Our research group maps ice thickness and buried crevasses on the ice sheet around a polar coastal station. People on foot or on snowmobiles must now cross that ground ahead of each traverse. We need an unmanned wheeled vehicle that carries our ice radar over wind-packed snow, driven by radio or along a stored track. The operator is out of sight and needs a live view and an accurate position.

The radar is given: a transmitter and a receiver, each with its batteries on a flat antenna of 920 x 105 x 14 mm, 6 kg a side, and a 12 V console with Ethernet. Other instruments change every season, and must be fitted and moved with hand tools, without drilling. The vehicle works from a field camp without mains power. If the radio, the computer or the supply fails, it must stop by itself and stay put.

We build it for our own experiments. Cost matters, but a lost season costs more, so a middle-priced machine is right, with spares that can be bought.

| Need | Target or limit |
|---|---|
| Yearly volume | 2 |
| Size, ready to survey | at most 2.6 m long, 2.6 m wide, 2.4 m high |
| Mass, fuelled or charged | at most 550 kg |
| Speed on level snow | at least 15 km/h |
| Slope on snow | climb 15°, and hold on it without power |
| Run | 40 km, twice a day, 30 minutes between |
| Clearance under the body at rest | at least 200 mm |
| Radar antennas | at least 2.0 m apart, 0.3 to 0.6 m above the snow at rest |
| Added instruments | 35 kg |
| Operator's view | every heading, down to 30° below level |
| Surroundings | -30 °C, drifting snow |
| Towing | 1 1/4 inch receiver, SAE J684 class I, 1/2 inch pin |

The designer's answer:

**What the snow asks for**

I allow 470 kg for the vehicle and 35 kg for instruments, and take rolling resistance on soft snow as 0.14 of the weight. On 15° the pull is 505 x 9.81 x (0.259 + 0.14 x 0.966) = 1.95 kN. On tyres of 317.5 mm radius that is 620 N m at the wheels. Standing there takes about 410 N m of brake.

The tyres need a grip of about 0.41 if all four drive. With only the rear pair driven they would need about 0.6, which snow won't give, so all four are driven.

A 40 km run on the level takes 0.69 kN x 40 km = 28 MJ, or 7.7 kWh. With 80% drive efficiency and 60% of capacity left in the cold, that means a 16 kWh battery. Putting the 9.6 kWh drawn from it back in half an hour takes 19 kW, which the camp hasn't got. Petrol can be poured from a can: 17 L holds about 540 MJ, so 6% overall efficiency is enough.

**A quad's running gear on our own frame**

At two a year I don't design an engine or gearbox. Engine, belt pulleys, gearbox, front drive, half-shafts, struts and 25 inch tyres are bought as utility quad parts, which also settles spares. The engine's 45 N m x 2.4 (belt) x 10.5 (gears) x 0.8 gives 907 N m. At 4,200 rpm the wheels turn at 167 rpm, which is 20 km/h.

Engine and gearbox stand on rubber, and belt pull would draw them together. A 4 mm aluminium back plate ties them at 287 mm centres, with six M8 screws at each end. The belt would slip on snow, so it runs in a welded case, kept under pressure by a blower that draws through a raised snorkel.

**Frame and wheels**

The frame is 30 x 30 x 2 tube in S235, sawn and welded in a jig. The cross beams over the springs are solid. At five times the standing load, a front strut puts 4 kN on an overhang of 158 mm: 632 N m over 4,500 mm³, or 140 MPa. The rear damper's 12.3 kN on 55 mm gives 150 MPa. The same tube there has under 2,000 mm³ and would pass its 235 MPa yield.

Two eyes of 10 mm S355, welded to the rear ends of the lower rails, take the safety chains of a tow. A class I chain holds at least 8.9 kN. Pulling 30° downward, that puts 4.45 kN on 29 mm: 129 N m over 500 mm³, or 260 MPa, against a yield of 355 MPa. The rail is weaker. Where it leaves its rear post it bears 4.45 kN on 94 mm and 7.7 kN on 20 mm: 572 N m over 1,870 mm³, or 306 MPa, and 36 MPa of plain pull. That passes its 235 MPa yield and comes within 5% of the 360 MPa at which S235 breaks, so a pull that could break the chain bends the rail's end and may tear it. A solid bar let into the rail from its end past the post would bring that section to 127 + 9 = 136 MPa. It isn't in the model yet, and the rail ahead of the bar has to be worked out too.

Wheel travel is 198 mm in front and 233 mm behind. Each wishbone has one 36 mm eye that locates it and one of 34 mm that floats, so two forks on a welded frame needn't be exactly spaced. The forks are folded 0.6 mm wider than their sleeves, and their bolts draw them in.

**Working the controls**

I could wire into the engine's throttle and build new brake valves. Instead, electric cylinders push the quad's standard thumb throttle, hand brake lever and drive mode button on a handlebar. The controls keep their return springs and sensors, and any can be replaced from stock.

Each cylinder has a 60 W motor and a screw of 2 mm lead: 0.11 N m x 2π x 0.9 / 2 mm = 310 N, at 80 mm/s. That closes a 24 mm stroke in 0.3 s. A return spring starts at 35 N, against about 12 N of screw and motor drag, so the rod runs back when power fails.

For steering at a standstill I take 1.15 kN on each front wheel, a grip of 0.4 and an effective patch radius of 57 mm: 26 N m a wheel, or 41 N m at the stem through effective arms of 90 and 115 mm with the wheels straight. A 200 W motor with a 100:1 worm gives 1.27 x 100 x 0.45 = 57 N m, rated at 50, with 100 at the peak. At that peak, the M8 bolt through the 25 mm stem takes 4 kN a side, or 109 MPa in its thread.

The gear selector's 300 N on a 55 mm lever gives 16.5 N m. The lever's real effort in the cold has to be measured.

**Stopping when everything is dead**

A brake that needs current to come on is ruled out. A spring pushes the pedal, with 480 N when the brake is off and 250 N at full stroke, and a 600 N cylinder holds it off. I estimate 930 N m from the four discs without power, against the 410 needed. Four M8 bolts clamp each disc. Tightened to 30 N m, each pulls 30 / (0.2 x 8 mm) = 18.8 kN, and 4 x 18.8 kN x 0.15 x 40 mm = 450 N m, against 233 a disc in that stop.

Stop button, radio stop and watchdog sit in one series loop that cuts the ignition and all six drives. The price is a cylinder that works at 80% of its force whenever the vehicle moves.

**Where the radar hangs**

On a sledge behind or a boom ahead, the antennas would pass the length limit if they lay lengthwise, and the width limit if they lay crosswise 2.0 m apart. Two cross beams of 40 x 40 profile carry the antennas beside the rear wheels instead, 2.2 m apart. They straddle the rear axle, so a bump under the front wheels hardly lifts them. Each beam end carries about 4 kg. At five times that, with the beam's own weight, the bending at the deck is about 30 MPa.

The hangers are aluminium and stand on acetal feet 22 mm above the antenna. Metal this close may colour the signal.

**A deck that can change**

A welded deck would be lighter, but each new instrument would need holes. Slotted 6063 profile takes a nut anywhere. Most square ends are screwed through the neighbouring profile into their own cores, with thick washers bridging the slots. It rests on the cross beams and, through posts, on the footwell beams. A square plate is screwed to the left side and a round one to the right.

**Seeing, and keeping snow out**

One barrel of the head holds a zoom camera, the other a thermal one. Each axis gives 0.07 x 70 x 0.44 = 2.2 N m through a self-locking worm, and is rated at 2. Cameras, windows and bezels ahead of the tilt axis take about 0.4, and the rest is for seals and ice. A slip ring carries the pan's cable.

Two fixed cameras with 180° lenses and heated windows look where the head can't, except for a wedge on the left. The one at the deck's tail hangs on the link radio's second port, and the one on the mast shares the stop receiver's cable.

Computer, drivers and converters stand on one tray in a folded aluminium case on rubber mounts, with a foam-sealed lid, a heater and IP67 plugs.

**Power and cables**

The drives draw 28 A rated and 38 A peak at 24 V, from a 22 Ah battery charged with 15 A by the engine. The 12 V bus, with 10 W for the two fixed cameras, can take about 8 A of that and the held-off brake 4.8 A, so little is left for steering on average. This budget is tight: 2.2 A. What steering and throttle draw over a whole run has to be worked out before release; if it is more, alternator and charger must grow.

Cables to the handlebar loop up beside the stem, clear of the drag link. The front brake hoses have a loop for full droop at full lock.

**Making two a year**

No injection mould pays. Plates are laser-cut, brackets folded, shafts turned and uprights milled. Nose, lamp wings and camera shells are sintered in PA12. The case lid is vacuum-formed in ASA. The skid plate is cut from UHMW polyethylene, which stays tough at -30 °C, where PP turns brittle and may crack on a hard knock. Over 50 degrees it shrinks 9.4 mm a metre more than steel. That is 10.1 mm at the screws farthest from the fixed pair, so its slots give 12 mm each way. The side panels are cut from 3 mm aluminium, as polyethylene would soften beside the silencer.

**Order of assembly and service**

Frame first, then gearbox, propeller shaft, front drive and engine, and the side panels before the suspension hides their screws. Corners, belt case and tank follow. The deck is squared on a table and set on as one, then come steering, nose, radar, handlebar, camera, case and wheels. The belt lid is in two halves, so each slides out behind the deck posts.

**Check against the brief**

- Size: met, 2.29 x 2.32 x 2.09 m against 2.6 x 2.6 x 2.4.
- Mass: met by estimate, 470 kg fuelled against 550. With instruments it comes to 505, so it has to be weighed.
- Speed: met by gearing, 20 km/h against 15. Level snow takes 0.69 kN x 0.3175 m = 220 N m of the 907.
- Slope: torque met, 907 N m against 620. Grip and the 930 N m of brake are to be tested.
- Run: to be tested; the fuel's energy leaves room, as 28 MJ of 540 is 5%, but the 24 V budget is open.
- Clearance: met under the body, 251 mm under the skid plate's screws against 200. The front ball joints pass at 193 mm. Whether the limit covers them is a question for the research group; if so, they must sit 7 mm higher.
- Antennas: met, 2.2 m apart against 2.0, and 0.48 m up at rest, between 0.3 and 0.6. With one side on its bump stops and the other at full droop, the low one comes down to about 0.18 m. The hangers' effect on the signal is to be tested.
- Added instruments: 35 kg is allowed for in drive and steering; the deck is to be load-tested.
- View: not met on the left. The head turns through 360° and looks 45° down, but with the wheels straight, handlebar, case and deck mask it beyond about 120° from ahead on either side, and the mast hides a strip of some 10° on the right. The tail camera's 180° lens sees everything beyond 90°, so it overlaps the head by 30° on each side. The mast camera sees the whole right side. On the left, the tail camera sits 2.06 m behind the head, so a wedge of snow beside the rear wheel, 2.06 m x tan 60° = 3.6 m wide at the tail, is seen by no camera. A third fixed camera has to be added on that side, and until then people must keep out of the wedge. Both fitted fixed cameras look further down than 30°. Whether their windows stay clear in drifting snow is to be tested.
- Cold and snow: to be tested.
- Towing: the receiver's 32 mm opening and 13 mm pin hole fit, and an eye on each side of it takes a class I safety chain, though the chain's full strength would bend and may tear the rail's end until the bar is in; after that the pull is to be tested.
- Stop on failure: provided by the loop and springs, to be tested with the wheels raised.
- Driving and position: link radio, computer and a two-antenna RTK receiver are fitted. The driving software isn't shown yet; radio range and position error are to be tested.
- Yearly volume: met, as two a year need no injection moulds.
- Cost: not costed. The parts list has to be priced to show a middle-priced machine.

One tight spot stays: a front tyre's lugs pass the long deck brace by about 2 mm, with bump stop and lock stop reached together. Tyre tolerance or packed snow can close that gap, so the brace must move away from the tyre, or the lock stops allow less steering.

design.py (build123d, millimetres) builds the pieces and their assembly, and ends with product, the parts list, where each made piece names the folder of its shop programs. Its other words: bodies: what moves as one, the first standing still; joins: how the copies of a body hold; joints: a tree, each at 0 in the pose drawn; stops: copies that meet at the end of a range; loops: pins that close a linkage; couples: gears, screws, belts and cables; followers: pushed along until they touch; rolls: how it runs on the floor; springs: their two ends; cables: drawn only; order: each copy with the way it comes from, and how far; show: about six seconds of the product at work; along: threaded on before the wire is fixed; bends: pressed aside as the other moves; carries: the load of its use; yearly: how many are made in a year; spec: the ratings, loads, sizes and flows of such a product; drives: what moves each axis; tools: tool points with their payload. Part 1 of 7:

FILE: design.py
"""Polar ice-radar robot: a utility quad, driven through its own controls by electric cylinders, under a deck of slotted profile.

x is forward, y to the left, z up; the origin lies on the snow midway between the axles.
Order of the file: sizes, features, pieces, the fitting of the pieces in the order of assembly, cables, assembly, product.
"""

import functools
import math
from collections import defaultdict
from contextlib import contextmanager

from build123d import *


X, Y, Z = Vector(1, 0, 0), Vector(0, 1, 0), Vector(0, 0, 1)
SIDES = {"left": 1, "right": -1}


def sin(angle):
    return math.sin(math.radians(angle))


def cos(angle):
    return math.cos(math.radians(angle))


def tan(angle):
    return math.tan(math.radians(angle))


def slope(rise, run):
    return math.degrees(math.atan2(rise, run))


# ---------------------------------------------------------------- sizes

# Wheels: 25 x 8-12 and 25 x 10-12 tyres on 12 inch rims, studs 4 x 156
AXLE_X, TYRE_R, RIM_R, STUD_CIRCLE, STUDS = 640, 317.5, 152, 156, 4
TYRE_WIDTH = {"front": 203, "rear": 254}
RIM_INNER = {"front": 105, "rear": 151}
RIM_OUTER, RIM_SHEET, RIM_WELL, RIM_LEDGE, RIM_FLANGE, PILOT_D = 60, 2.5, 135, 145, 167, 128
LUG_PITCHES, LUG_HEIGHT, BEAD_GRIP = 18, 14, 3.2

# Along an axle, outward from the centre of the outer CV joint
CV_Y, CV_R, CV_INNER_Y, OUTPUT_Z, PLUNGE = 405, 38, 125, 360, 10
WEB_Y, BEARING_Y, BEARING_WIDTH, BEARING_BORE, BEARING_D = (47, 87), 51, 32, 30, 55
BEARING_SEAT = BEARING_D - 0.03  # N7
DISC_Y, DISC_T, DISC_D, DISC_CIRCLE = 93, 4, 226, 80
DISC_HOLE = 10.5  # ISO 273 fine, round the bolts' 10 mm shoulders
HUB_FACE, HUB_FLANGE, HUB_SEAT, HUB_END = 119, 11, 112, 135
SHAFT_LENGTH = math.hypot(CV_Y - CV_INNER_Y, OUTPUT_Z - TYRE_R)
UPRIGHT_WIDTH, CALIPER_SCREWS = 70, [(68, -44), (68, 44)]

# Chassis of 30 x 30 x 2 tube, with solid cross beams over the springs and under the tail
TUBE, TUBE_WALL, RAIL_Y, LOW_Z, TOP_Z = 30, 2, 110, 275, 700
FRAME_END, TAIL_END, PIVOT_SPREAD = 830, -1015, 110
RAIL_IN, RAIL_OUT, FLOOR_Z = RAIL_Y - TUBE / 2, RAIL_Y + TUBE / 2, LOW_Z + TUBE / 2
POST_X = [-AXLE_X - PIVOT_SPREAD, -AXLE_X + PIVOT_SPREAD, 380, FRAME_END - TUBE / 2]
FOOTWELL_X, FOOTWELL_Y = (-110, 140), 340
STRUT_BEAM_Z, DAMPER_BEAM_Z, BED_T = 820, 795, 6
HITCH_SIZE, HITCH_LENGTH, HITCH_PIN_D, HITCH_PIN_AT = 38, 110, 13, 50  # 1 1/4 inch receiver, SAE J684 class I, for a 1/2 inch pin
TIE_X = [-FRAME_END + TUBE / 2, -260, POST_X[2], POST_X[3]]

# Suspension
PIVOT_Y, PIVOT_REACH, PIVOT_GAP, LUG_REACH, LUG_GAP, BUSH_D, SLEEVE_D = 155, 30, 40, 40, 74, 20, 14
FORK_T = {PIVOT_GAP: 4, LUG_GAP: 6}
FORK_ROOM = 0.6  # a fork is folded so much wider than its sleeve, and its bolt draws the cheeks in
EYE_LENGTHS = {"Wishbone eye": 36, "Short wishbone eye": 34}  # one eye locates the wishbone, and the short one floats along its sleeve
LEG_D, LEG_WALL, LEG_TIP, BUSH_FLANGE = 25, 3, 16, 2
HOSE_TIES, HOSE_ON_LEG = (65, 160), 16  # along the rear upper wishbone, and from the axis of its front leg
KINGPIN, BALL_BELOW, TOP_MOUNT, STRUT_PLATE_T = 15, 95, 470, 8
STRUT_D, STRUT_FOOT, STRUT_CLAMP, CLAMP_EARS, CLAMP_SLIT = 40, 60, (74, 130), -40, 2  # along and across the steering axis
PINCH_BOLTS = [(88, -22.6), (116, -28)]  # the lower one passes through a groove in the strut
BALL_RISE, BALL_NECK, BALL_SEAT = 15, 24, 24
BALL_AT = Vector(0, BALL_BELOW * sin(KINGPIN), -BALL_BELOW * cos(KINGPIN))
BALL_SPAN = Vector(0, CV_Y - PIVOT_Y, TYRE_R - LOW_Z) + BALL_AT
FRONT_REACH = math.sqrt(BALL_SPAN.length**2 - BALL_RISE**2)
FRONT_DROOP = slope(-BALL_SPAN.Z, BALL_SPAN.Y) + slope(BALL_RISE, FRONT_REACH)
FRONT_SPRING, FRONT_COIL = (180, 440), (82, 8)
REAR_RISE = 90
REAR_REACH = math.hypot(CV_Y - PIVOT_Y, LOW_Z - TYRE_R + REAR_RISE)
REAR_DROOP = slope(LOW_Z - TYRE_R + REAR_RISE, CV_Y - PIVOT_Y)
DAMPER_FOOT, DAMPER_TOP_Y, SPRING_INSET, REAR_COIL = 100, 180, 42, (88, 11)
FRONT_SPRING_LOAD, REAR_SPRING_LOAD = 800, 2450  # N at ride height: 690 N and 1080 N of sprung weight on a wheel
FRONT_TRAVEL, REAR_TRAVEL = [-22, 21], [-24, 31]

# Driveline
CRANK, INPUT = Vector(-60, 0, 440), Vector(-340, 0, 505)
PROP_Y, PROP_Z, PROP_X, DROP_GEAR_R, CROSS_AT = -62, 335, (-300, 540), 22, 62
FRONT_PINION_Y = PROP_Y + 2 * DROP_GEAR_R
BELT_Y, BELT_WIDTH, BELT_T, DRIVE_PITCH_R, DRIVEN_PITCH_R = 178, 30, 12, 45, 108
BACK_PLATE_Y, BACK_PLATE_T, BELT_CASE_R, BELT_CASE_DEPTH, BELT_CASE_T, BELT_RIM, DUCT_D = 128, 4, (115, 134), 110, 3, (17, 6), 76
GEAR_STAGES, FINAL_RATIO, SPLINE_D = [(39, 89), (33, 76), (32, 64)], 3.8, 22  # pitch radii of pinion and wheel
GEAR_LINE = Vector(-AXLE_X, 0, OUTPUT_Z) - INPUT
LAYSHAFTS = [INPUT + GEAR_LINE.normalized() * sum(map(sum, GEAR_STAGES[:k])) for k in (1, 2)]
BOBBINS = {"Engine mount": (50, 25, 10, 20), "Case mount": (25, 20, 6, 10)}  # diameter, height, thread, stud
MOUNT_Z = FLOOR_Z + BOBBINS["Engine mount"][1]
ENGINE_FEET = [(x, y) for x in (-150, 30) for y in (-22, 68)]
GEARBOX_FEET = [(x, y) for x in (-725, -380) for y in (-12, 42)]
FRONT_DRIVE_FEET = [(x, y) for x in (AXLE_X - 55, AXLE_X + 55) for y in (-40, 40)]
SELECTOR, SELECTOR_ARM, SELECTOR_STROKE = Vector(-660, 0, 490), 55, 24
EXHAUST_PORT, SILENCER, SILENCER_LENGTH = Vector(40, -72, 620), Vector(-180, -200, 620), 290
PORT_DEPTH, GASKET_T = 20, 5
INTAKE, INTAKE_D, INTAKE_GAP = Vector(-125, 20, 640), 46, 30
TANK_X, TANK_Y, TANK_TOP = (45, 330), 235, 845
BATTERY_X, BATTERY_SIZE, RADIATOR_Z = 235, (150, 87, 145), (470, 770)

# Steering: the stem leans back; its heights are measured along it from deck level
STEM_AT, STEM_LEAN, STEM_D, STEM_LOCK = Vector(350, 0, 980), 20, 25, 35
STEM_FOOT, STEM_BEARING, STEM_BUSH, STEM_ARM, STEM_TOP, BAR_HEIGHT = -554, -485, -78, 79, 130, 160
# Full lock is 30 degrees at the inner wheel and 23 at the outer; over the springs' travel the toe changes by 0.6 degrees
DROP_ARM, DROP_SPREAD, DROP_HUB, STUD_REACH, LINK_RADIUS, ARM_T = 85, 40, 36, 22, 56, 8
KNUCKLE_ARM, KNUCKLE_Y, KNUCKLE_Z, KNUCKLE_T = 120, -20, 90, 10
KNUCKLE_SCREWS, KNUCKLE_DOWELS = [(x, 30) for x in (-22, 22)], [(x, 50) for x in (-22, 22)]
DOWEL_D, DOWEL_SLOT = 8, (10, 8.05)  # the slot's length lies along the line of the two dowels
TONGUE_WIDTH, LOCK_PIN_D, LOCK_PIN_R, CRANK_RANGE = 20, 16, 48, [-33, 33]
BAR_D, BAR_RISE, BAR_KNEES, BAR_END, BAR_BEND = 22, 80, (60, 195), 405, 50

# Deck of 40 x 40 profile with 8 mm slots
PROFILE, SLOT, SLOT_LIP, SLOT_DEPTH, CORE_D = 40, 8.2, 4.3, 12.2, 6.8
HALF = PROFILE / 2
DECK_Y, FRONT_Z, REAR_Z, DECK_FRONT, DECK_TAIL = 310, 870, 830, 850, -1300
DECK_POST_X, STEP_X, STEP_T = (-20, 77), (-190, 170), 10
STEP_Z = FLOOR_Z + STEP_T
FRONT_CROSS_X, CASE_RAIL_X, BOX_RAIL_X, TAIL_POST = (10, AXLE_X, 764), (-AXLE_X, -310), (-1000, -1240), 170
LONG_BRACE_X, SHORT_BRACE_X, REAR_BRACE_X = 602, 410, -390
BOOM_X, BOOM_Y, BOOM_TIE_Y = (-480, -800), 1100, 370
INNER_Y, INNER_Z, INNER_X, MOUNT_T = 90, 943, (-40, 680), 6
STAND_X, STAND_TOP = (-20, 140), 1094
GEARMOTOR_X, GEARMOTOR_HEIGHT = 60, 66
SIGN_AT, SIGN_D, SIGN_SPACER, SIGN_T = (50, 552), 396, 68, 3
SQUARE_SIGN, SQUARE_SIGN_Z = 400, 585
MAST_X, MAST_TOP, MAST_TIES, ARRESTER_Z, MAST_CAMERA_Z = 692, 1660, (1150, 1290, 1360), 1415, 1220
ANTENNA_POST_X, DOME_POST_TOP, DISC_POST_TOP = -530, 1020, 1235
ROD_ANTENNA_X, ROD_ANTENNA_RAKE, ROD_BRACKET_T = -672, 3.5, 6

# Radar: two 100 MHz dipoles
DIPOLE, DIPOLE_Z, HANGER_TOP, RADAR_FOOT = (920, 105, 14), 478, 875, 22

# Control case and battery box
CASE_X, CASE_Y, CASE_Z, CASE_T, LID_HEIGHT = (-720, -230), 225, (870, 1030), 2, 34
BOX_Y, BOX_Z, LINK_RADIO_Y = 200, (560, 850), -108
BOX_VENT_Y, BOX_VENT_D, BOX_DRAIN_X, BOX_DRAIN_D = 178, 12, 75, 10

# Electric cylinders on the handlebar, along their axes from the nose
GUIDE_D, GUIDE_LENGTH, CAN_D, CAN_END, PUSH_ROD_D, PUSH_ROD_OUT, PISTON_D = 38, 122, 52, 250, 14, 22, 20
ADAPTER_END, MOTOR_D, MOTOR_LENGTH, SCREW_LEAD, NUT_Z, CAN_START, KEY_Z = 158, 32, 80, 2, 92, 142, 64
KEYWAY_START, NUT_BODY, BUFFER_T, BUFFER_WASHER_T = 57, 16, 6, 1
WIPER_T, NOSE_RECESS, LEVER_ARM = 2, (22.4, 4), 56
RETURN_COIL, RETURN_SPRING, RETURN_SPRING_LOAD = (19, 1.6), (10, 58), 35  # N with the rod in; the screw and the idle motor take 12
NOSE_CIRCLE, ADAPTER_CIRCLE, HOLDER_T, HOLDER_WIDTH, CLAMP_T, CLAMP_SCREWS = 30, 39, 5, 52, 14, [(14, -15), (14, 15)]
# name: side, y of the holder, lean back from upright, lean inward, and the nose's reach, offset and setback; stroke
CYLINDERS = {
    "Throttle": (-1, 345, 112, 0, 82, 18, 35, 24),
    "Drive mode": (-1, 272, 30, 30, 72, 0, 72, 8),
    "Hand brake": (1, 330, -25, 0, 58, -58, 35, 24),
}
CONTROL_Y, BAR_CABLES, CYLINDER_TIES = (218, 262), {"Throttle": -22, "Drive mode": 0, "Hand brake": 22}, (175, 228)
BUNDLE_Y = 40  # the cylinders' cables rise to the left of the stem, clear of the drag link
FOOT_BRAKE_AT, FOOT_BRAKE_OUT, FOOT_BRAKE_STROKE, PEDAL_AT = Vector(250, -365, 586), 85, 50, Vector(235, -230, 400)
BRAKE_COIL, BRAKE_SPRING, BRAKE_SPRING_LOAD = (54.5, 4.5), 62, 480  # N with the brake off, and 250 N at full stroke

# Camera head, from the underside of its base
CAMERA_AT, NECK_D, TILT_Z, HEAD_TOP = Vector(760, 0, 936), 134, 189, 257
BARREL_Y, BARREL_SIZE, BARREL_X, CAMERA_TILT = 114, (86, 104), (-92, 104), 5
SPINDLE_D, WORM_CENTRES, WORM_RATIO, WORM_HEIGHT, WORM_FACE, TABLE_Z, CHEEK_Y, CHEEK_T = 15, 22, 70, 36, -23, (20, 30), 44, 10

# Nose: height, front, half width, and how deep the middle lies between the two ribs
NOSE_ROWS = [(305, 868, 140, 6), (340, 895, 143, 18), (375, 916, 147, 18), (395, 928, 149, 5), (420, 943, 151, 32), (500, 977, 158, 36),
             (530, 985, 160, 6), (600, 985, 160, 6), (625, 977, 160, 24), (770, 928, 160, 20), (812, 900, 160, 8)]
NOSE_BACK, NOSE_SPLIT, NOSE_WALL, NOSE_SCREWS, PANEL_T = 795, 545, 4, (345, 500, 570, 612), 3
# Lamp wings: y, and the corners of the section there
WING_ROWS = [(160, [(800, 810), (868, 810), (896, 770), (950, 612), (938, 596), (800, 650)]),
             (225, [(760, 826), (842, 826), (862, 797), (888, 678), (874, 652), (760, 685)]),
             (338, [(700, 824), (752, 824), (766, 802), (782, 722), (770, 702), (700, 722)]),
             (358, [(694, 804), (716, 804), (724, 792), (729, 750), (722, 738), (694, 746)])]
LAMP_AT, LAMP_TURN, LAMP_LEAN, LAMP_DEPTH = (826, 282, 758), 42, 9, 34
LAMP_OUTLINE = [(-68, -8, 12), (-22, 42, 20), (62, 46, 12), (58, -12, 20), (-34, -48, 14)]

# Threads: pitch, clearance hole; screw heads: diameter and height
PITCH = {2.5: 0.45, 3: 0.5, 4: 0.7, 5: 0.8, 6: 1, 8: 1.25, 10: 1.5, 12: 1.75, 16: 2}
CLEAR = {2.5: 2.9, 3: 3.4, 4: 4.5, 4.8: 5.5, 5: 5.5, 6: 6.6, 8: 9, 10: 11, 12: 13.5}
LENGTHS = [4, 5, 6, 8, 10, 12, 14, 16, 18, 20, 22, 25, 30, 35, 40, 45, 50, 55, 60, 65, 70, 75, 80, 90, 100, 110, 120]
HEADS = {"Cap": {2.5: (4.5, 2.5), 3: (5.5, 3), 4: (7, 4), 5: (8.5, 5), 6: (10, 6), 8: (13, 8), 10: (16, 10)},
         "Button": {3: (5.7, 1.65), 4: (7.6, 2.2), 5: (9.5, 2.75), 6: (10.5, 3.3), 8: (14, 4.4)},
         "Hex": {6: (10, 4), 8: (13, 5.3), 10: (16, 6.4)}, "Tapping": {4.8: (9.1, 4)}}
STANDARD = {"Cap": "ISO4762 M", "Button": "ISO7380 M", "Hex": "ISO4017 M", "Tapping": "TAPPING ", "Set": "ISO4026 M"}
LONGEST_BUTTON = {3: 30, 4: 40, 5: 50, 6: 60, 8: 80}
NUTS = {6: (10, 5.2, 7), 8: (13, 6.8, 9.2), 10: (16, 8.4, 11.4), 12: (18, 10.8, 14.4), 16: (24, 14.8, 19.6)}

STEEL, STRONG_STEEL = "mild steel S235", "structural steel S355"
ALUMINIUM, SHEET_ALUMINIUM, EXTRUDED = "aluminium 6061-T6", "aluminium 5052-H32", "aluminium 6063-T6"
BLACK, BLACK_PLASTIC, WHITE, GREY, SILVER, DARK = "black paint", "#1d1d20 plastic", "white paint", "#80867f paint", "aluminium", "#333335 paint"
SILVER_PAINT = "#b4b8bc paint"

# ---------------------------------------------------------------- features

CUT, KEEP = Mode.SUBTRACT, Mode.INTERSECT
SIDE_VIEW = Plane(origin=(0, 0, 0), x_dir=X, z_dir=-Y)  # sketches in x and z
pieces, places, holes, threads, lengths, folds = {}, defaultdict(list), defaultdict(dict), defaultdict(list), {}, {}


def frame(origin, z=Z, x=None):
    z = Vector(z).normalized()
    x = Vector(x) if x is not None else X if abs(z.X) < 0.9 else Y
    return Location(Plane(origin=Vector(origin), x_dir=(x - z * x.dot(z)).normalized(), z_dir=z))


def spot(at, *point):
    return (at * Location(Vector(*point))).position


def heading(at, way):
    return spot(at, way) - at.position


def circle_of(d, count, first=0):
    return [(d / 2 * cos(first + 360 * k / count), d / 2 * sin(first + 360 * k / count)) for k in range(count)]


def grid(us, vs):
    return [(u, v) for u in us for v in vs]


def both(size):
    return (-size, size)


def outline(corners):
    """A sketch through corners (u, v) or (u, v, radius)."""
    with BuildSketch() as sketch:
        with BuildLine():
            Polyline([c[:2] for c in corners], close=True)
        make_face()
        for radius in {c[2] for c in corners if len(c) > 2 and c[2]}:
            marked = [c for c in corners if len(c) > 2 and c[2] == radius]
            fillet([v for v in sketch.vertices() if any(math.hypot(v.X - c[0], v.Y - c[1]) < 1e-4 for c in marked)], radius)
    return sketch.sketch


def rectangle(us, vs, radius=0):
    return [(us[0], vs[0], radius), (us[1], vs[0], radius), (us[1], vs[1], radius), (us[0], vs[1], radius)]


def belt_outline(a, ra, b, rb):
    """A sketch of two circles and the tangents between them."""
    a, b = Vector(*a), Vector(*b)
    way, spread = slope(b.Y - a.Y, b.X - a.X), math.degrees(math.acos((ra - rb) / (b - a).length))
    on = lambda centre, radius, angle: centre + Vector(cos(way + angle), sin(way + angle)) * radius
    with BuildSketch() as sketch:
        with BuildLine():
            ThreePointArc(on(a, ra, spread), on(a, ra, 180), on(a, ra, -spread))
            Line(on(a, ra, -spread), on(b, rb, -spread))
            ThreePointArc(on(b, rb, -spread), on(b, rb, 0), on(b, rb, spread))
            Line(on(b, rb, spread), on(a, ra, spread))
        make_face()
    return sketch.sketch


def prism(axis, shape, span, mode=Mode.ADD, at=Location()):
    """Extrudes a sketch or a list of corners along "x" (drawn in y, z), "y" (in x, z) or "z" (in x, y)."""
    plane, way = {"x": (Plane.YZ, X), "y": (SIDE_VIEW, Y), "z": (Plane.XY, Z)}[axis]
    sketch = outline(shape) if isinstance(shape, list) else shape
    extrude(at * Location(way * min(span)) * Location(plane) * sketch, amount=abs(span[1] - span[0]), dir=heading(at, way), mode=mode)


def block(xs, ys, zs, radius=0, along="z", mode=Mode.ADD, at=Location()):
    us, vs, span = {"x": (ys, zs, xs), "y": (xs, zs, ys), "z": (xs, ys, zs)}[along]
    prism(along, rectangle(us, vs, radius), span, mode, at)


def rod(d, a, b, mode=Mode.ADD):
    with Locations(frame(a, Vector(b) - Vector(a))):
        Cylinder(d / 2, (Vector(b) - Vector(a)).length, align=(Align.CENTER, Align.CENTER, Align.MIN), mode=mode)


def ball(d, centre=(0, 0, 0), mode=Mode.ADD):
    with Locations(centre):
        Sphere(d / 2, mode=mode)


def turned(corners, mode=Mode.ADD, at=Location()):
    """Revolves corners (radius, z) or (radius, z, fillet) about z."""
    revolve(at * Location(SIDE_VIEW) * outline(corners), Axis(at.position, heading(at, Z)), mode=mode)


def ring(outer, inner, zs, edge=0):
    """Corners of a ring, with its edges chamfered."""
    (a, b), r, R = zs, inner / 2, outer / 2
    if not edge:
        return [(r, a), (R, a), (R, b), (r, b)]
    inside = [(r + edge, b), (r, b - edge), (r, a + edge), (r + edge, a)] if inner else [(0, b), (0, a)]
    return [(R - edge, a), (R, a + edge), (R, b - edge), (R - edge, b), *inside]


def hexagon(flats):
    return circle_of(flats / cos(30), 6)


def serration(d, teeth=12):
    return [p for pair in zip(circle_of(d, teeth), circle_of(d - 3, teeth, 180 / teeth)) for p in pair]


def beside(path, distance):
    """The open path of corners moved to its left."""
    ways = [(Vector(*b[:2]) - Vector(*a[:2])).normalized() for a, b in zip(path, path[1:])]
    lefts = [Vector(-w.Y, w.X) for w in ways]
    moved = [Vector(*p[:2]) + (a + b) * (distance / (1 + a.dot(b))) for p, a, b in zip(path, lefts[:1] + lefts, lefts + lefts[-1:])]
    return [(p.X, p.Y) for p in moved], [0, *(a.cross(b).Z for a, b in zip(ways, ways[1:])), 0]


def strip(path, thickness, radius):
    """Corners of a sheet that lies to the left of the path, bent at each of its corners to the inside radius."""
    far, turns = beside(path, thickness)
    side = lambda points, sign: [(*p[:2], 0 if not t else radius + thickness * (t * sign > 0)) for p, t in zip(points, turns)]
    return side(path, 1) + side(far, -1)[::-1]


def folded(name, path, thickness, radius, ys):
    """Sheet with its bends along y."""
    folds[name] = (path, thickness, radius)
    prism("y", strip(path, thickness, radius), ys)


def thread(name, d, a, b, male=False, pitch=None):
    threads[name].append({"male": male, "d": d, "pitch": pitch or PITCH[d], "from": tuple(Vector(a)), "to": tuple(Vector(b))})


def screw_holes(name):
    """The holes for the screws that pass through or go into the piece, as they are fitted further down."""
    cutters = []
    for hole in holes[name].values():
        at, way, d = hole["at"], hole["way"], hole["d"]
        cutters.append(Solid.make_cylinder(d / 2, hole["depth"], Plane(origin=at, z_dir=way)))
        if hole.get("tap"):
            thread(name, d, at, at + way * hole["depth"], pitch=hole.get("pitch"))
            if hole["core"] > hole["depth"]:
                cutters.append(Solid.make_cylinder((d - PITCH[d]) / 2, hole["core"], Plane(origin=at, z_dir=way)))
    if cutters:
        add(cutters, mode=CUT)


def plate_piece(name, xs, ys, thickness, radius):
    with BuildPart() as plate:
        block(xs, ys, (0, thickness), radius)
        screw_holes(name)
    return plate.part


def slot(at, way, d, travel, thickness):
    """A slotted hole along x, in which a screw lets a plastic panel shrink in the cold."""
    prism("z", belt_outline((-travel, 0), d / 2, (travel, 0), d / 2), (0, thickness), CUT, frame(at, way))


def piece(names, **facts):
    """Enters the function below it in the parts list."""
    for name in names if isinstance(names, tuple) else (names,):
        pieces[name] = dict(facts)
    return functools.cache


def made(name, material, finish, **facts):
    return piece(name, folder=name.lower().replace(" ", "_"), material=material, finish=finish, **facts)


def bought(name, what, grams, finish, **facts):
    return piece(name, bought=what, grams=grams, finish=finish, **facts)


# ---------------------------------------------------------------- fasteners and sawn stock


@functools.cache
def make_screw(kind, d, length):
    with BuildPart() as screw:
        rod(d, (0, 0, 0), (0, 0, -length))
        across, height = HEADS[kind][d] if kind != "Set" else (d, 0)
        if kind == "Hex":
            prism("z", hexagon(across), (0, height))
        elif kind == "Cap":
            turned([(0, 0), (across / 2, 0), (across / 2, height, d / 10), (0, height)])
        elif kind != "Set":
            turned([(0, 0), (across / 2, 0), (across / 2, height / 4), (across / 3.4, height), (0, height)])
        if kind != "Hex":
            prism("z", hexagon(d * (0.8 if kind == "Cap" else 0.5)), (height - d * 0.35, height), CUT)
    return screw.part


@functools.cache
def make_lock_nut(d):
    flats, height, overall = NUTS[d]
    with BuildPart() as nut:
        prism("z", hexagon(flats), (0, height))
        turned([(0, height), (flats * 0.47, height), (flats * 0.4, overall), (0, overall)])
        rod(d, (0, 0, 0), (0, 0, overall), CUT)
    return nut.part


@functools.cache
def make_dowel(d, length):
    with BuildPart() as pin:
        turned(ring(d, 0, (0, length), 0.5))
    return pin.part


@bought("Slot nut", "hammer nut M6 for 8 mm slot", 4, "zinc steel", material="steel")
def make_slot_nut():
    with BuildPart() as nut:
        block(both(8), both(3.95), (-SLOT_LIP - 3, -SLOT_LIP), 2)
        rod(7.9, (0, 0, -SLOT_LIP), (0, 0, -0.8))
        rod(6, (0, 0, 0), (0, 0, -8), CUT)
        thread("Slot nut", 6, (0, 0, -0.8), (0, 0, -SLOT_LIP - 3))
    return nut.part


@functools.cache
def make_gland(d):
    flats, height = {12: (15, 22), 16: (19, 25)}[d]
    with BuildPart() as gland:
        rod(d, (0, 0, -8), (0, 0, 6))
        prism("z", hexagon(flats), (0, 3.5))
        turned([(0, 5.5), (flats * 0.55, 5.5), (flats * 0.55, height, 4), (0, height)])
        rod(d - 5, (0, 0, -8), (0, 0, height), CUT)
    return gland.part


@functools.cache
def make_ring(outer, inner, width):
    """One ring of a ball bearing, or a washer."""
    with BuildPart() as part:
        turned(ring(outer, inner, (0, width)))
    return part.part


def turn_about(points, quarter):
    return [(u * cos(90 * quarter) - v * sin(90 * quarter), u * sin(90 * quarter) + v * cos(90 * quarter)) for u, v in points]


SLOT_FLANK = [(HALF, SLOT / 2), (HALF - SLOT_LIP, SLOT / 2), (HALF - SLOT_LIP, 10.2), (HALF - 7.6, 10.2), (HALF - SLOT_DEPTH, 5.6)]
PROFILE_QUARTER = [(u, -v) for u, v in SLOT_FLANK] + SLOT_FLANK[::-1] + [(HALF, HALF - 2), (HALF - 0.6, HALF - 0.6), (HALF - 2, HALF)]
PROFILE_OUTLINE = [p for k in range(4) for p in turn_about(PROFILE_QUARTER, k)]
PROFILE_VOIDS = [turn_about(grid((12.6, 18), (12.6,)) + grid((18, 12.6), (18,)), k) for k in range(4)]


def sawn(name):
    """A length of stock along z, with its mitres and holes."""
    stock, length, start, end = lengths[name]
    span = (-PROFILE * bool(start), length + PROFILE * bool(end))
    with BuildPart() as bar:
        with BuildSketch(Plane.XY.offset(span[0])):
            if stock["type"] == "profile":
                Polygon(*PROFILE_OUTLINE, align=None)
                Circle(CORE_D / 2, mode=CUT)
                for void in PROFILE_VOIDS:
                    Polygon(*void, align=None, mode=CUT)
            elif stock["type"] == "box":
                RectangleRounded(stock["w"], stock["h"], stock["r"])
                RectangleRounded(stock["w"] - 2 * stock["wall"], stock["h"] - 2 * stock["wall"], stock["r"] - stock["wall"], mode=CUT)
            elif stock["type"] == "rect":
                Rectangle(stock["w"], stock["h"])
            elif stock["type"] == "hex":
                Polygon(*hexagon(stock["af"]), align=None)
            else:
                Circle(stock["d"] / 2)
                if "wall" in stock:
                    Circle(stock["d"] / 2 - stock["wall"], mode=CUT)
        extrude(amount=span[1] - span[0])
        for z, mitre, keep in ((0, start, Keep.TOP), (length, end, Keep.BOTTOM)):
            if mitre:
                split(bisect_by=Plane(origin=(0, 0, z), z_dir=(-sin(mitre), 0, cos(mitre))), keep=keep)
        screw_holes(name)
    return bar.part


SLOTTED = {"type": "profile"}
BOX_TUBE = {"type": "box", "w": TUBE, "h": TUBE, "wall": TUBE_WALL, "r": 3}
SQUARE_BAR = {"type": "rect", "w": TUBE, "h": TUBE}
LEG_TUBE = {"type": "tube", "d": LEG_D, "wall": LEG_WALL}


@made("Lower rail", STEEL, BLACK)
def make_lower_rail():
    return sawn("Lower rail")


@made("Lower tie", STEEL, BLACK)
def make_lower_tie():
    return sawn("Lower tie")


@made("Footwell beam", STEEL, BLACK)
def make_footwell_beam():
    return sawn("Footwell beam")


@made("Frame post", STEEL, BLACK)
def make_frame_post():
    return sawn("Frame post")


@made("Nose post", STEEL, BLACK)
def make_nose_post():
    return sawn("Nose post")


@made("Crush tube", STEEL, BLACK)
def make_crush_tube():
    return sawn("Crush tube")


@made("Upper rail", STEEL, BLACK)
def make_upper_rail():
    return sawn("Upper rail")


@made("Upper tie", STEEL, BLACK)
def make_upper_tie():
    return sawn("Upper tie")


@made("Strut tower", STEEL, BLACK)
def make_strut_tower():
    return sawn("Strut tower")


@made("Strut beam", STEEL, BLACK)
def make_strut_beam():
    return sawn("Strut beam")


@made("Rear tower", STEEL, BLACK)
def make_rear_tower():
    return sawn("Rear tower")


@made("Damper beam", STEEL, BLACK)
def make_damper_beam():
    return sawn("Damper beam")


@made("Tail beam", STEEL, BLACK)
def make_tail_beam():
    return sawn("Tail beam")


@made("Stem post", STEEL, BLACK)
def make_stem_post():
    return sawn("Stem post")


@made("Hitch receiver", STEEL, BLACK)
def make_hitch_receiver():
    return sawn("Hitch receiver")


@made("Wishbone eye", STEEL, BLACK)
def make_wishbone_eye():
    return sawn("Wishbone eye")


@made("Short wishbone eye", STEEL, BLACK)
def make_short_wishbone_eye():
    return sawn("Short wishbone eye")


@made("Front wishbone leg", STRONG_STEEL, BLACK)
def make_front_wishbone_leg():
    return sawn("Front wishbone leg")


@made("Ball joint block", STEEL, BLACK)
def make_ball_joint_block():
    return sawn("Ball joint block")


@made("Rear wishbone leg", STRONG_STEEL, BLACK)
def make_rear_wishbone_leg():
    return sawn("Rear wishbone leg")


@made("Damper perch", STEEL, BLACK)
def make_damper_perch():
    return sawn("Damper perch")


@made("Deck spacer", ALUMINIUM, "black anodised")
def make_deck_spacer():
    return sawn("Deck spacer")


@made("Boom beam", EXTRUDED, SILVER)
def make_boom_beam():
    return sawn("Boom beam")


@made("Rear rail", EXTRUDED, SILVER)
def make_rear_rail():
    return sawn("Rear rail")


@made("Boom tie", EXTRUDED, SILVER)
def make_boom_tie():
    return sawn("Boom tie")


@made("Tail rail", EXTRUDED, SILVER)
def make_tail_rail():
    return sawn("Tail rail")


@made("Tail post", EXTRUDED, SILVER)
def make_tail_post():
    return sawn("Tail post")


@made("Front rail", EXTRUDED, SILVER)
def make_front_rail():
    return sawn("Front rail")


@made("Rear post", EXTRUDED, SILVER)
def make_rear_post():
    return sawn("Rear post")


@made("Front post", EXTRUDED, SILVER)
def make_front_post():
    return sawn("Front post")


@made("Disc post", EXTRUDED, SILVER)
def make_disc_post():
    return sawn("Disc post")


@made("Dome post", EXTRUDED, SILVER)
def make_dome_post():
    return sawn("Dome post")


@made("Cross rail", EXTRUDED, SILVER)
def make_cross_rail():
    return sawn("Cross rail")


@made("Case rail", EXTRUDED, SILVER)
def make_case_rail():
    return sawn("Case rail")


@made("Front beam", EXTRUDED, SILVER)
def make_front_beam():
    return sawn("Front beam")


@made("Long brace", EXTRUDED, SILVER)
def make_long_brace():
    return sawn("Long brace")


@made("Short brace", EXTRUDED, SILVER)
def make_short_brace():
    return sawn("Short brace")


@made("Rear brace", EXTRUDED, SILVER)
def make_rear_brace():
    return sawn("Rear brace")


@made("Rail riser", ALUMINIUM, "black anodised")
def make_rail_riser():
    return sawn("Rail riser")


@made("Inner rail", EXTRUDED, SILVER)
def make_inner_rail():
    return sawn("Inner rail")


@made("Stand post", EXTRUDED, SILVER)
def make_stand_post():
    return sawn("Stand post")


@made("Stem", STRONG_STEEL, BLACK)
def make_stem():
    return sawn("Stem")


@made("Tie rod", STEEL, BLACK)
def make_tie_rod():
    return sawn("Tie rod")


@made("Drag link", STEEL, BLACK)
def make_drag_link():
    return sawn("Drag link")


@made("Lock pin", STEEL, BLACK)
def make_lock_pin():
    return sawn("Lock pin")


@made("Duct stub", EXTRUDED, DARK)
def make_duct_stub():
    return sawn("Duct stub")


@made("Stand rail", EXTRUDED, SILVER)
def make_stand_rail():
    return sawn("Stand rail")


@made("Sign spacer", ALUMINIUM, SILVER)
def make_sign_spacer():
    return sawn("Sign spacer")


@made("Mast", EXTRUDED, SILVER)
def make_mast():
    return sawn("Mast")


@made("Radar rail", EXTRUDED, SILVER)
def make_radar_rail():
    return sawn("Radar rail")


@made("Hanger", EXTRUDED, SILVER)
def make_hanger():
    return sawn("Hanger")


@made("Camera rail", EXTRUDED, SILVER)
def make_camera_rail():
    return sawn("Camera rail")


# ---------------------------------------------------------------- chassis and suspension


def bed_plate(name, feet, rim=25):
    xs = (min(x for x, _ in feet) - 30, max(x for x, _ in feet) + 30)
    with BuildPart() as plate:
        block(xs, both(RAIL_IN), (FLOOR_Z - BED_T, FLOOR_Z))
        block((xs[0] + 55, xs[1] - 55), both(RAIL_IN - rim), (FLOOR_Z - BED_T, FLOOR_Z), 12, mode=CUT)
        screw_holes(name)
    return plate.part


@made("Engine bed", STEEL, BLACK)
def make_engine_bed():
    return bed_plate("Engine bed", ENGINE_FEET)


@made("Gearbox bed", STEEL, BLACK)
def make_gearbox_bed():
    return bed_plate("Gearbox bed", GEARBOX_FEET, 12)  # the gearbox's ribs dip into the window as its mounts give


@made("Front drive bed", STEEL, BLACK)
def make_front_drive_bed():
    return bed_plate("Front drive bed", FRONT_DRIVE_FEET)


@made("Chain eye", STRONG_STEEL, BLACK)
def make_chain_eye():
    """For the hook of a safety chain; the origin is on top of the lower rail's rear end."""
    with BuildPart() as plate:
        prism("z", belt_outline((48, 0), 10, (-20, 0), 18), (0, 10))
        rod(18, (-20, 0, 0), (-20, 0, 10), CUT)
    return plate.part


def fork(name, gap, reach, width):
    """A U of sheet round a pivot along x; its back faces -z."""
    with BuildPart() as part:
        w = (gap + FORK_ROOM) / 2 + FORK_T[gap]
        folded(name, [(-w, 16), (-w, -reach), (w, -reach), (w, 16)], FORK_T[gap], 1.5 * FORK_T[gap], both(width / 2))
        prism("x", rectangle(both(width / 2), (-reach - 20, 16), 10), both(w), KEEP)
        rod(10.2, (-w, 0, 0), (w, 0, 0), CUT)
    return part.part


@made("Pivot fork", STRONG_STEEL, BLACK)
def make_pivot_fork():
    return fork("Pivot fork", PIVOT_GAP, PIVOT_REACH, TUBE)


@made("Upright fork", STRONG_STEEL, BLACK)
def make_upright_fork():
    return fork("Upright fork", LUG_GAP, LUG_REACH, 40)


def sleeve(gap):
    with BuildPart() as part:
        turned(ring(SLEEVE_D - 0.2, 10.2, both(gap / 2), 0.3))
    return part.part


@made("Pivot bush", "acetal (POM)", BLACK_PLASTIC)
def make_pivot_bush():
    """One from each side of an eye; the fork's cheek keeps its flange on when cold has eased the fit."""
    r, R, top = SLEEVE_D / 2, BUSH_D / 2 + 0.04, BUSH_FLANGE - 0.2
    with BuildPart() as part:
        turned([(r, -16), (R - 0.5, -16), (R, -15.5), (R, 0), (13, 0), (13, top), (r + 0.5, top), (r, top - 0.5)])
    return part.part


@made("Pivot sleeve", "stainless steel 303", "stainless steel")
def make_pivot_sleeve():
    return sleeve(PIVOT_GAP)


@made("Upright sleeve", "stainless steel 303", "stainless steel")
def make_upright_sleeve():
    return sleeve(LUG_GAP)


BALL_UNIT, ROD_END_UNIT = "suspension ball joint, 18 mm ball, M12 stud", "pair of tie-rod ends M12, right-hand and left-hand, 20 mm ball, 28 degrees of swivel, greased and sealed"


def socket(d, rise):
    """The seat of a ball at the origin, open toward +z."""
    ball(d + 0.1, mode=CUT)
    turned([(0, 0), (30, 30 / tan(72)), (30, 30), (0, 30)], CUT)
    block(both(20), both(20), (rise, 30), mode=CUT)


@bought("Ball joint", BALL_UNIT, 90, "blackened steel")
def make_ball_joint():
    with BuildPart() as part:
        foot = -BALL_RISE - TUBE / 2
        turned([(0, foot), (BALL_SEAT / 2 + 0.04, foot), (BALL_SEAT / 2 + 0.04, 0), (13.5, 0), (13.5, 2), (11, 3.5), (0, 3.5)])
        socket(18, 3.5)
    return part.part


@bought("Ball joint stud", BALL_UNIT, 50, "steel")
def make_ball_joint_stud():
    with BuildPart() as part:
        ball(18)
        rod(10, (0, 0, 0), (0, 0, BALL_NECK))
        prism("z", hexagon(15), (BALL_NECK - 5, BALL_NECK))
        rod(12, (0, 0, BALL_NECK), (0, 0, BALL_NECK + 18))
        thread("Ball joint stud", 12, (0, 0, BALL_NECK), (0, 0, BALL_NECK + 18), male=True)
    return part.part


ROD_END_SHANK, ROD_END_THREAD, ROD_END_SET, JAM_NUT_T, STUD_LENGTH = 34, 30, 44, 6, 26


def rod_end(name):
    with BuildPart() as part:
        turned([(0, -13), (13.5, -13, 5), (13.5, 3), (0, 3)])
        rod(14, (0, 0, -4), (ROD_END_SHANK, 0, -4))
        prism("x", hexagon(16), (ROD_END_SHANK - 6, ROD_END_SHANK))
        rod(12, (ROD_END_SHANK, 0, 0), (ROD_END_SHANK + ROD_END_THREAD, 0, 0))
        ball(20.1, mode=CUT)
        turned([(0, 0), (20, 20 / tan(72)), (20, 20), (0, 20)], CUT)
        thread(name, 12, (ROD_END_SHANK, 0, 0), (ROD_END_SHANK + ROD_END_THREAD, 0, 0), male=True)
    return part.part


@bought("Rod end", ROD_END_UNIT, 95, "zinc steel")
def make_rod_end():
    return rod_end("Rod end")


@bought("Left-hand rod end", ROD_END_UNIT, 95, "zinc steel")
def make_left_hand_rod_end():
    return rod_end("Left-hand rod end")


@bought("Rod end stud", ROD_END_UNIT, 70, "steel")
def make_rod_end_stud():
    with BuildPart() as part:
        ball(20)
        rod(12, (0, 0, 0), (0, 0, STUD_REACH + STUD_LENGTH))
        prism("z", hexagon(17), (STUD_REACH - 4, STUD_REACH))
        thread("Rod end stud", 12, (0, 0, STUD_REACH), (0, 0, STUD_REACH + STUD_LENGTH), male=True)
    return part.part


@piece("Jam nut", bought="ISO4035 M12")
def make_jam_nut():
    with BuildPart() as nut:
        prism("z", hexagon(18), (0, JAM_NUT_T))
        rod(12, (0, 0, 0), (0, 0, JAM_NUT_T), CUT)
    return nut.part


@bought("Left-hand jam nut", "thin nut M12 with left-hand thread", 8, "zinc steel", material="steel")
def make_left_hand_jam_nut():
    thread("Left-hand jam nut", 12, (0, 0, 0), (0, 0, JAM_NUT_T))
    return make_jam_nut()


STRUT_AXIS = Vector(0, -sin(KINGPIN), cos(KINGPIN))


def bearing_seat():
    """For a 30 x 55 x 32 wheel bearing between a shoulder and a DIN 472 ring."""
    end = BEARING_Y + BEARING_WIDTH
    rod(48, (0, WEB_Y[0] - 1, 0), (0, BEARING_Y, 0), CUT)
    rod(BEARING_SEAT, (0, BEARING_Y, 0), (0, WEB_Y[1], 0), CUT)
    rod(58, (0, end, 0), (0, end + 2.15, 0), CUT)


def on_axis(along, across):
    """A place (y, z) by its distances along and across the steering axis."""
    return -along * sin(KINGPIN) + across * cos(KINGPIN), along * cos(KINGPIN) + across * sin(KINGPIN)


@made("Front upright", ALUMINIUM, DARK)
def make_front_upright():
    """The origin is the centre of the CV joint; a slit clamp on the steering axis grips the strut, and a ledge carries the steering arm."""
    jaw, (low, high), back = BALL_AT.Z + BALL_NECK, STRUT_CLAMP, STRUT_D / 2 + 12
    ledge = [(66, KNUCKLE_Z, 6), (back / cos(KINGPIN) - KNUCKLE_Z * tan(KINGPIN), KNUCKLE_Z, 11)]
    clamp = [(*on_axis(high, back), 6), (*on_axis(high, CLAMP_EARS), 6), (*on_axis(low, CLAMP_EARS), 6), (*on_axis(low, 12), 20)]
    with BuildPart() as part:
        prism("x", [(BALL_AT.Y - 14, jaw, 4), (WEB_Y[1], jaw, 14), (WEB_Y[1], 60, 14), *ledge, *clamp,
                    (WEB_Y[0], 26, 20), (WEB_Y[0], -40, 11), (BALL_AT.Y + 8, jaw + 22, 11), (BALL_AT.Y - 14, jaw + 22, 4)], both(UPRIGHT_WIDTH / 2))
        rod(STRUT_D, STRUT_AXIS * STRUT_FOOT, STRUT_AXIS * high, CUT)
        block(both(CLAMP_SLIT / 2), (CLAMP_EARS, 0), (low - 1, high), mode=CUT, at=Rot(KINGPIN, 0, 0))
        bearing_seat()
        screw_holes("Front upright")
    return part.part


@made("Rear upright", ALUMINIUM, DARK)
def make_rear_upright():
    with BuildPart() as part:
        half = [(WEB_Y[0], 42, 20), (12, REAR_RISE - 18, 20), (-18, REAR_RISE - 18, 17), (-18, REAR_RISE + 18, 17), (26, REAR_RISE + 18, 20), (WEB_Y[1], 62, 14)]
        prism("x", half + [(y, -z, r) for y, z, r in half[::-1]], both(UPRIGHT_WIDTH / 2))
        bearing_seat()
        for z in both(REAR_RISE):
            rod(BUSH_D, (-UPRIGHT_WIDTH / 2, 0, z), (UPRIGHT_WIDTH / 2, 0, z), CUT)
        screw_holes("Rear upright")
    return part.part


@made("Steering arm", STRONG_STEEL, BLACK)
def make_steering_arm():
    """The dowel nearer the tie rod locates it in a reamed hole, and the other clocks it in a slot."""
    with BuildPart() as plate:
        block((-40, UPRIGHT_WIDTH / 2), (18, 60), (0, KNUCKLE_T), 5)
        prism("z", belt_outline((-40, 39), 21, (-KNUCKLE_ARM, KNUCKLE_Y), 17), (0, KNUCKLE_T))
        with BuildSketch(), Locations(KNUCKLE_DOWELS[1]):
            SlotOverall(*DOWEL_SLOT)
        extrude(amount=KNUCKLE_T, mode=CUT)
        screw_holes("Steering arm")
    return plate.part


STRUT_UNIT, DAMPER_UNIT = "quad front strut, 187 mm stroke, with rubber stops and ball top mount", "quad rear damper, 100 mm stroke, with rubber stops and bushed eyes"
STRUT_TUBE, STRUT_PISTON = (68, 346), (172, 184)
STRUT_ENDS = [(BALL_SPAN + STRUT_AXIS * (BALL_BELOW + TOP_MOUNT) - spot(Rot(angle, 0, 0), BALL_SPAN)).length - BALL_BELOW - TOP_MOUNT for angle in FRONT_TRAVEL]


@bought("Strut", STRUT_UNIT, 2000, BLACK)
def make_strut():
    (foot, top), r, shoulder, (groove, _) = STRUT_TUBE, STRUT_D / 2 - 0.02, STRUT_CLAMP[1], PINCH_BOLTS[0]
    with BuildPart() as part:
        turned([(0, foot), (r - 1, foot), (r, foot + 1), (r, groove - 4), (18.4, groove - 2), (18.4, groove + 2), (r, groove + 4), (r, shoulder), (22, shoulder), (22, top), (0, top)])
        rod(32.1, (0, 0, STRUT_PISTON[0] + STRUT_ENDS[1]), (0, 0, STRUT_PISTON[1] + STRUT_ENDS[0]), CUT)  # its ends stop the wheel's travel
        rod(20.1, (0, 0, STRUT_PISTON[0]), (0, 0, top), CUT)
        thread("Strut", 44, (0, 0, shoulder), (0, 0, FRONT_SPRING[0] + 20), True, 1.5)
    return part.part


@bought("Strut rod", STRUT_UNIT, 950, "chrome")
def make_strut_rod():
    seat, coil = FRONT_SPRING[1], FRONT_COIL[0] / 2
    with BuildPart() as part:
        turned([(0, STRUT_PISTON[0]), (16, STRUT_PISTON[0]), (16, STRUT_PISTON[1]), (10, STRUT_PISTON[1]), (10, seat + 8), (28, seat + 8), (28, seat - 6), (31, seat - 6), (31, seat),
                (coil, seat), (coil, seat + 3), (30, seat + 12), (6, seat + 14), (6, TOP_MOUNT), (0, TOP_MOUNT)])
        ball(22, (0, 0, TOP_MOUNT))
    return part.part


TOP_MOUNT_HEIGHT = STRUT_BEAM_Z - TUBE / 2 - STRUT_PLATE_T - TYRE_R - TOP_MOUNT * cos(KINGPIN)
TOP_MOUNT_AT, TOP_MOUNT_SCREWS = Vector(0, CV_Y, TYRE_R) + STRUT_AXIS * TOP_MOUNT, grid(both(38), (-8,))  # a driver passes beside the deck's rails


@made("Strut plate", STEEL, BLACK)
def make_strut_plate():
    return plate_piece("Strut plate", both(52), both(30), STRUT_PLATE_T, 10)


@bought("Strut mount", STRUT_UNIT, 250, BLACK)
def make_strut_mount():
    with BuildPart() as part:
        turned([(0, -4), (15, -4), (20, 14), (0, 14)])
        block(both(50), both(22), (14, TOP_MOUNT_HEIGHT), 12)
        ball(22.1, mode=CUT)
        turned([(0, 0), (0, -20), (20 * tan(66), -20)], CUT)
        screw_holes("Strut mount")
    return part.part

def coil(size, length):
    with BuildPart() as part:
        turned(ring(size[0], size[0] - 2 * size[1], (0, length)))
    return part.part


@made("Front spring", "spring steel", BLACK)
def make_front_spring():
    return coil(FRONT_COIL, FRONT_SPRING[1] - FRONT_SPRING[0])


UPPER_ARM = Pos(0, PIVOT_Y, LOW_Z + 2 * REAR_RISE) * Rot(-REAR_DROOP, 0, 0)
DAMPER_EYES = spot(UPPER_ARM, 0, DAMPER_FOOT, TUBE / 2 + PIVOT_REACH), Vector(0, DAMPER_TOP_Y, DAMPER_BEAM_Z - TUBE / 2 - PIVOT_REACH)
DAMPER_LENGTH, DAMPER_PISTON = (DAMPER_EYES[1] - DAMPER_EYES[0]).length, (92, 98)
DAMPER_ENDS = [(DAMPER_EYES[1] - spot(UPPER_ARM * Rot(angle, 0, 0) * UPPER_ARM.inverse(), DAMPER_EYES[0])).length - DAMPER_LENGTH for angle in REAR_TRAVEL]


@made("Rear spring", "spring steel", BLACK)
def make_rear_spring():
    return coil(REAR_COIL, round(DAMPER_LENGTH - 2 * SPRING_INSET, 1))


def damper_eye():
    rod(26, (-PIVOT_GAP / 2 + 4, 0, 0), (PIVOT_GAP / 2 - 4, 0, 0))
    rod(16, (-PIVOT_GAP / 2 + 0.1, 0, 0), (PIVOT_GAP / 2 - 0.1, 0, 0))
    rod(20, (0, 0, 6), (0, 0, 30))
    rod(10.1, (-PIVOT_GAP, 0, 0), (PIVOT_GAP, 0, 0), CUT)


@bought("Damper", DAMPER_UNIT, 1200, BLACK)
def make_damper():
    with BuildPart() as part:
        damper_eye()
        rod(44, (0, 0, 28), (0, 0, DAMPER_LENGTH - 104))
        rod(32.1, (0, 0, DAMPER_PISTON[0] + DAMPER_ENDS[1]), (0, 0, DAMPER_PISTON[1] + DAMPER_ENDS[0]), CUT)  # its ends stop the wheel's travel
        rod(14.1, (0, 0, DAMPER_PISTON[0]), (0, 0, DAMPER_LENGTH), CUT)
        thread("Damper", 44, (0, 0, 28), (0, 0, SPRING_INSET + 20), True, 1.5)
    return part.part


@bought("Damper rod", DAMPER_UNIT, 450, "chrome")
def make_damper_rod():
    r = REAR_COIL[0] / 2
    with BuildPart() as part:
        damper_eye()
        turned([(0, 28), (10, 28), (r, SPRING_INSET - 3), (r, SPRING_INSET), (31, SPRING_INSET), (31, SPRING_INSET + 5), (7, SPRING_INSET + 5), (7, DAMPER_LENGTH - DAMPER_PISTON[1]),
                (16, DAMPER_LENGTH - DAMPER_PISTON[1]), (16, DAMPER_LENGTH - DAMPER_PISTON[0]), (0, DAMPER_LENGTH - DAMPER_PISTON[0])])
    return part.part


@bought("Spring seat", "threaded coil-over spring seat M44 x 1.5", 70, "black anodised")
def make_spring_seat():
    with BuildPart() as part:
        turned([(22, -8), (28, -8), (42, -3), (42, 0), (31, 0), (31, 6), (22, 6)])
        thread("Spring seat", 44, (0, 0, -8), (0, 0, 6), pitch=1.5)
    return part.part


# ---------------------------------------------------------------- hubs and wheels: z runs outward along the axle

WHEEL_BEARING = "sealed double-row ball bearing 30 x 55 x 32"


@bought("Wheel bearing outer ring", WHEEL_BEARING, 170, "steel")
def make_wheel_bearing_outer_ring():
    return make_ring(BEARING_D, 40.1, BEARING_WIDTH)


@bought("Wheel bearing inner ring", WHEEL_BEARING, 110, "steel")
def make_wheel_bearing_inner_ring():
    return make_ring(40, BEARING_BORE, BEARING_WIDTH)


@bought("Circlip", "circlip DIN 472 55 x 2", 8, "blackened steel", material="spring steel", flexible=True)
def make_circlip():
    with BuildPart() as part:
        turned(ring(57.9, 49, (0, 2)))
        block((20, 30), both(7), (0, 2), mode=CUT)
    return part.part


@made("Front hub", "steel C45", "zinc steel")
def make_hub():
    end, boss, back = BEARING_Y + BEARING_WIDTH, DISC_Y + DISC_T, HUB_FACE - HUB_FLANGE
    with BuildPart() as hub:
        turned([(9.4, BEARING_Y + 1), (14.5, BEARING_Y + 1), (15.005, BEARING_Y + 2), (15.005, end), (20, end), (20, DISC_Y - 2), (30, DISC_Y - 2), (30, boss), (50, boss),
                (50, back), (91, back), (92, back + 1), (92, HUB_FACE - 1), (91, HUB_FACE), (PILOT_D / 2, HUB_FACE), (PILOT_D / 2, HUB_END - 1), (PILOT_D / 2 - 1, HUB_END),
                (57.5, HUB_END), (57, HUB_END - 0.5), (57, HUB_SEAT + 4), (24, HUB_SEAT + 4), (20, HUB_SEAT), (9.4, HUB_SEAT)])
        prism("z", serration(SPLINE_D + 0.1), (BEARING_Y, HUB_SEAT + 1), CUT)
        screw_holes("Front hub")
    return hub.part


pieces["Rear hub"] = {**pieces["Front hub"], "finish": "blackened steel"}


@bought("Tyre valve", "snap-in tyre valve TR412 for an 11.5 mm hole, with cap", 9, "black rubber", material="rubber")
def make_tyre_valve():
    with BuildPart() as valve:
        turned([(0, -6.5), (7.5, -6.5, 2), (7.5, -RIM_SHEET - 0.2), (5.9, -RIM_SHEET - 0.2), (5.9, 2), (4.5, 12), (3.8, 12), (3.8, 18), (4.6, 18), (4.6, 27), (0, 27)])
    return valve.part


@bought("Hub cap", "push-in hub cap 114", 60, "black rubber", material="rubber")
def make_hub_cap():
    with BuildPart() as cap:
        turned([(57, HUB_END - 12), (58.3, HUB_END - 10), (58.3, HUB_END - 3), (34, HUB_END - 3), (28, HUB_END + 8, 4), (0, HUB_END + 8), (0, HUB_END + 5), (25, HUB_END + 5), (31, HUB_END - 6), (54, HUB_END - 6), (54, HUB_END - 12)])
    return cap.part


@made("Brake disc", "stainless steel 420", "dark steel")
def make_brake_disc():
    with BuildPart() as disc:
        with BuildSketch():
            Circle(DISC_D / 2)
            Circle(30.2, mode=CUT)
            with PolarLocations(70, 8):
                Circle(16, mode=CUT)
            with PolarLocations(103, 16):
                Circle(3.5, mode=CUT)
        extrude(amount=DISC_T)
        screw_holes("Brake disc")
    return disc.part


DISC_BOLT = (9, 20)  # to the ends of shoulder and thread


@bought("Disc bolt", "brake disc bolt M8 x 20, class 10.9, with 10 mm shoulder and low head", 15, "zinc steel", material="steel")
def make_disc_bolt():
    shoulder, tip = DISC_BOLT
    with BuildPart() as bolt:
        turned([(0, -tip), (4, -tip), (4, -shoulder), (5, -shoulder), (5, 0), (8, 0), (8, 4.5, 2), (0, 4.5)])
        prism("z", hexagon(5), (1, 4.5), CUT)
        thread("Disc bolt", 8, (0, 0, -shoulder), (0, 0, -tip), True)
    return bolt.part


@bought("Caliper", "hydraulic disc brake caliper with pads", 950, DARK)
def make_caliper():
    foot = UPRIGHT_WIDTH / 2
    with BuildPart() as part:
        block((foot, foot + 10), (54, 82), both(55), 8, "x")
        block((foot + 5, 100), (56, 80), both(24))
        prism("y", [(94, -34, 5), (124, -34, 8), (133, 0, 60), (124, 34, 8), (94, 34, 5)], (62, 106))
        rod(40, (108, 50, 0), (108, 62, 0))
        rod(DISC_D + 4, (0, DISC_Y - 0.4, 0), (0, DISC_Y + DISC_T + 0.4, 0), CUT)
        screw_holes("Caliper")
    return part.part


def rim(name, inner):
    """About the middle of its web: 5 degree bead seats behind humps, a well that is deeper than the flanges are high, and a dished web with a ring of slots."""
    toe = RIM_R - 15 * tan(5)
    seat = lambda flange, k: [(RIM_FLANGE, flange), (RIM_R, flange), (toe, flange - 15 * k), (RIM_R + 0.5, flange - 18 * k)]
    well = [(toe - 1, RIM_OUTER - 24), (RIM_WELL, 20), (RIM_WELL, -2), (RIM_LEDGE, -10), (RIM_LEDGE, 34 - inner)]
    outside = seat(RIM_OUTER - RIM_SHEET, 1) + well + seat(RIM_SHEET - inner, -1)[::-1]
    web = [(PILOT_D / 2 + 0.5, -RIM_SHEET), (98, -RIM_SHEET), (106, 7), (124, 7), (RIM_WELL - 1, 2)]
    with BuildPart() as part:
        turned(outside + beside(outside, -RIM_SHEET)[0][::-1])
        turned(web + [(r, z + 2 * RIM_SHEET) for r, z in web[::-1]])
        with BuildSketch():
            with PolarLocations(116, 8, 45):
                SlotOverall(34, 12, rotation=90)
        extrude(amount=16, mode=CUT)
        screw_holes(name)
    return part.part


@bought("Front rim", "tubeless steel quad wheel 12 x 6.5, 4 x 156", 4400, BLACK, material="steel")
def make_front_rim():
    return rim("Front rim", RIM_INNER["front"])


@bought("Rear rim", "tubeless steel quad wheel 12 x 8, 4 x 156", 5200, BLACK, material="steel")
def make_rear_rim():
    return rim("Rear rim", RIM_INNER["rear"])


def tyre(axle):
    """About its mid-plane: carcass, and two staggered rows of shoulder and centre lugs."""
    w, bead, base = TYRE_WIDTH[axle] / 2, (RIM_OUTER + RIM_INNER[axle]) / 2 - RIM_SHEET, TYRE_R - LUG_HEIGHT
    mirrored = lambda half: half + [(p[0], -p[1], *p[2:]) for p in half[::-1]]
    with BuildPart() as lugs:
        for side in (1, -1):
            turn = Rot(0, 0, 90 * side / LUG_PITCHES)
            shoulder = [(base - 10, w * 0.5), (TYRE_R - 4, w * 0.5), (TYRE_R - 13, w * 0.86), (TYRE_R - 34, w), (base - 50, w), (base - 56, w - 10), (base - 28, w - 22)]
            revolve(turn * Rot(0, 0, -8) * Location(SIDE_VIEW) * outline([(r, side * z) for r, z in shoulder]), Axis.Z, 10)
            prism("x", [(26, side * 4), (52, side * 4), (22, side * w * 0.42), (-12, side * w * 0.42)], (base - 9, TYRE_R + 1), at=turn)
        rod(2 * TYRE_R, (0, 0, -2 * w), (0, 0, 2 * w), KEEP)
    with BuildPart() as part:
        outside = mirrored([(RIM_R - BEAD_GRIP, bead - 14), (RIM_R - BEAD_GRIP, bead, 7.5), (RIM_FLANGE + 3, bead), (200, w - 4, 60), (base - 14, w - 5, 42), (base, w / 3, 200)])
        inside = mirrored([(RIM_FLANGE + 6, bead - 12), (203, w - 14), (base - 62, w - 15), (base - 34, w - 28), (base - 14, w / 2)])
        turned(outside + inside[::-1], at=Rot(0, 0, 4))
        add([lug.rotate(Axis.Z, 360 * k / LUG_PITCHES) for lug in lugs.solids() for k in range(LUG_PITCHES)], clean=False)
    return part.part


@bought("Front tyre", "quad tyre 25 x 8-12", 8200, "black rubber", material="rubber")
def make_front_tyre():
    return tyre("front")


@bought("Rear tyre", "quad tyre 25 x 10-12", 10200, "black rubber", material="rubber")
def make_rear_tyre():
    return tyre("rear")
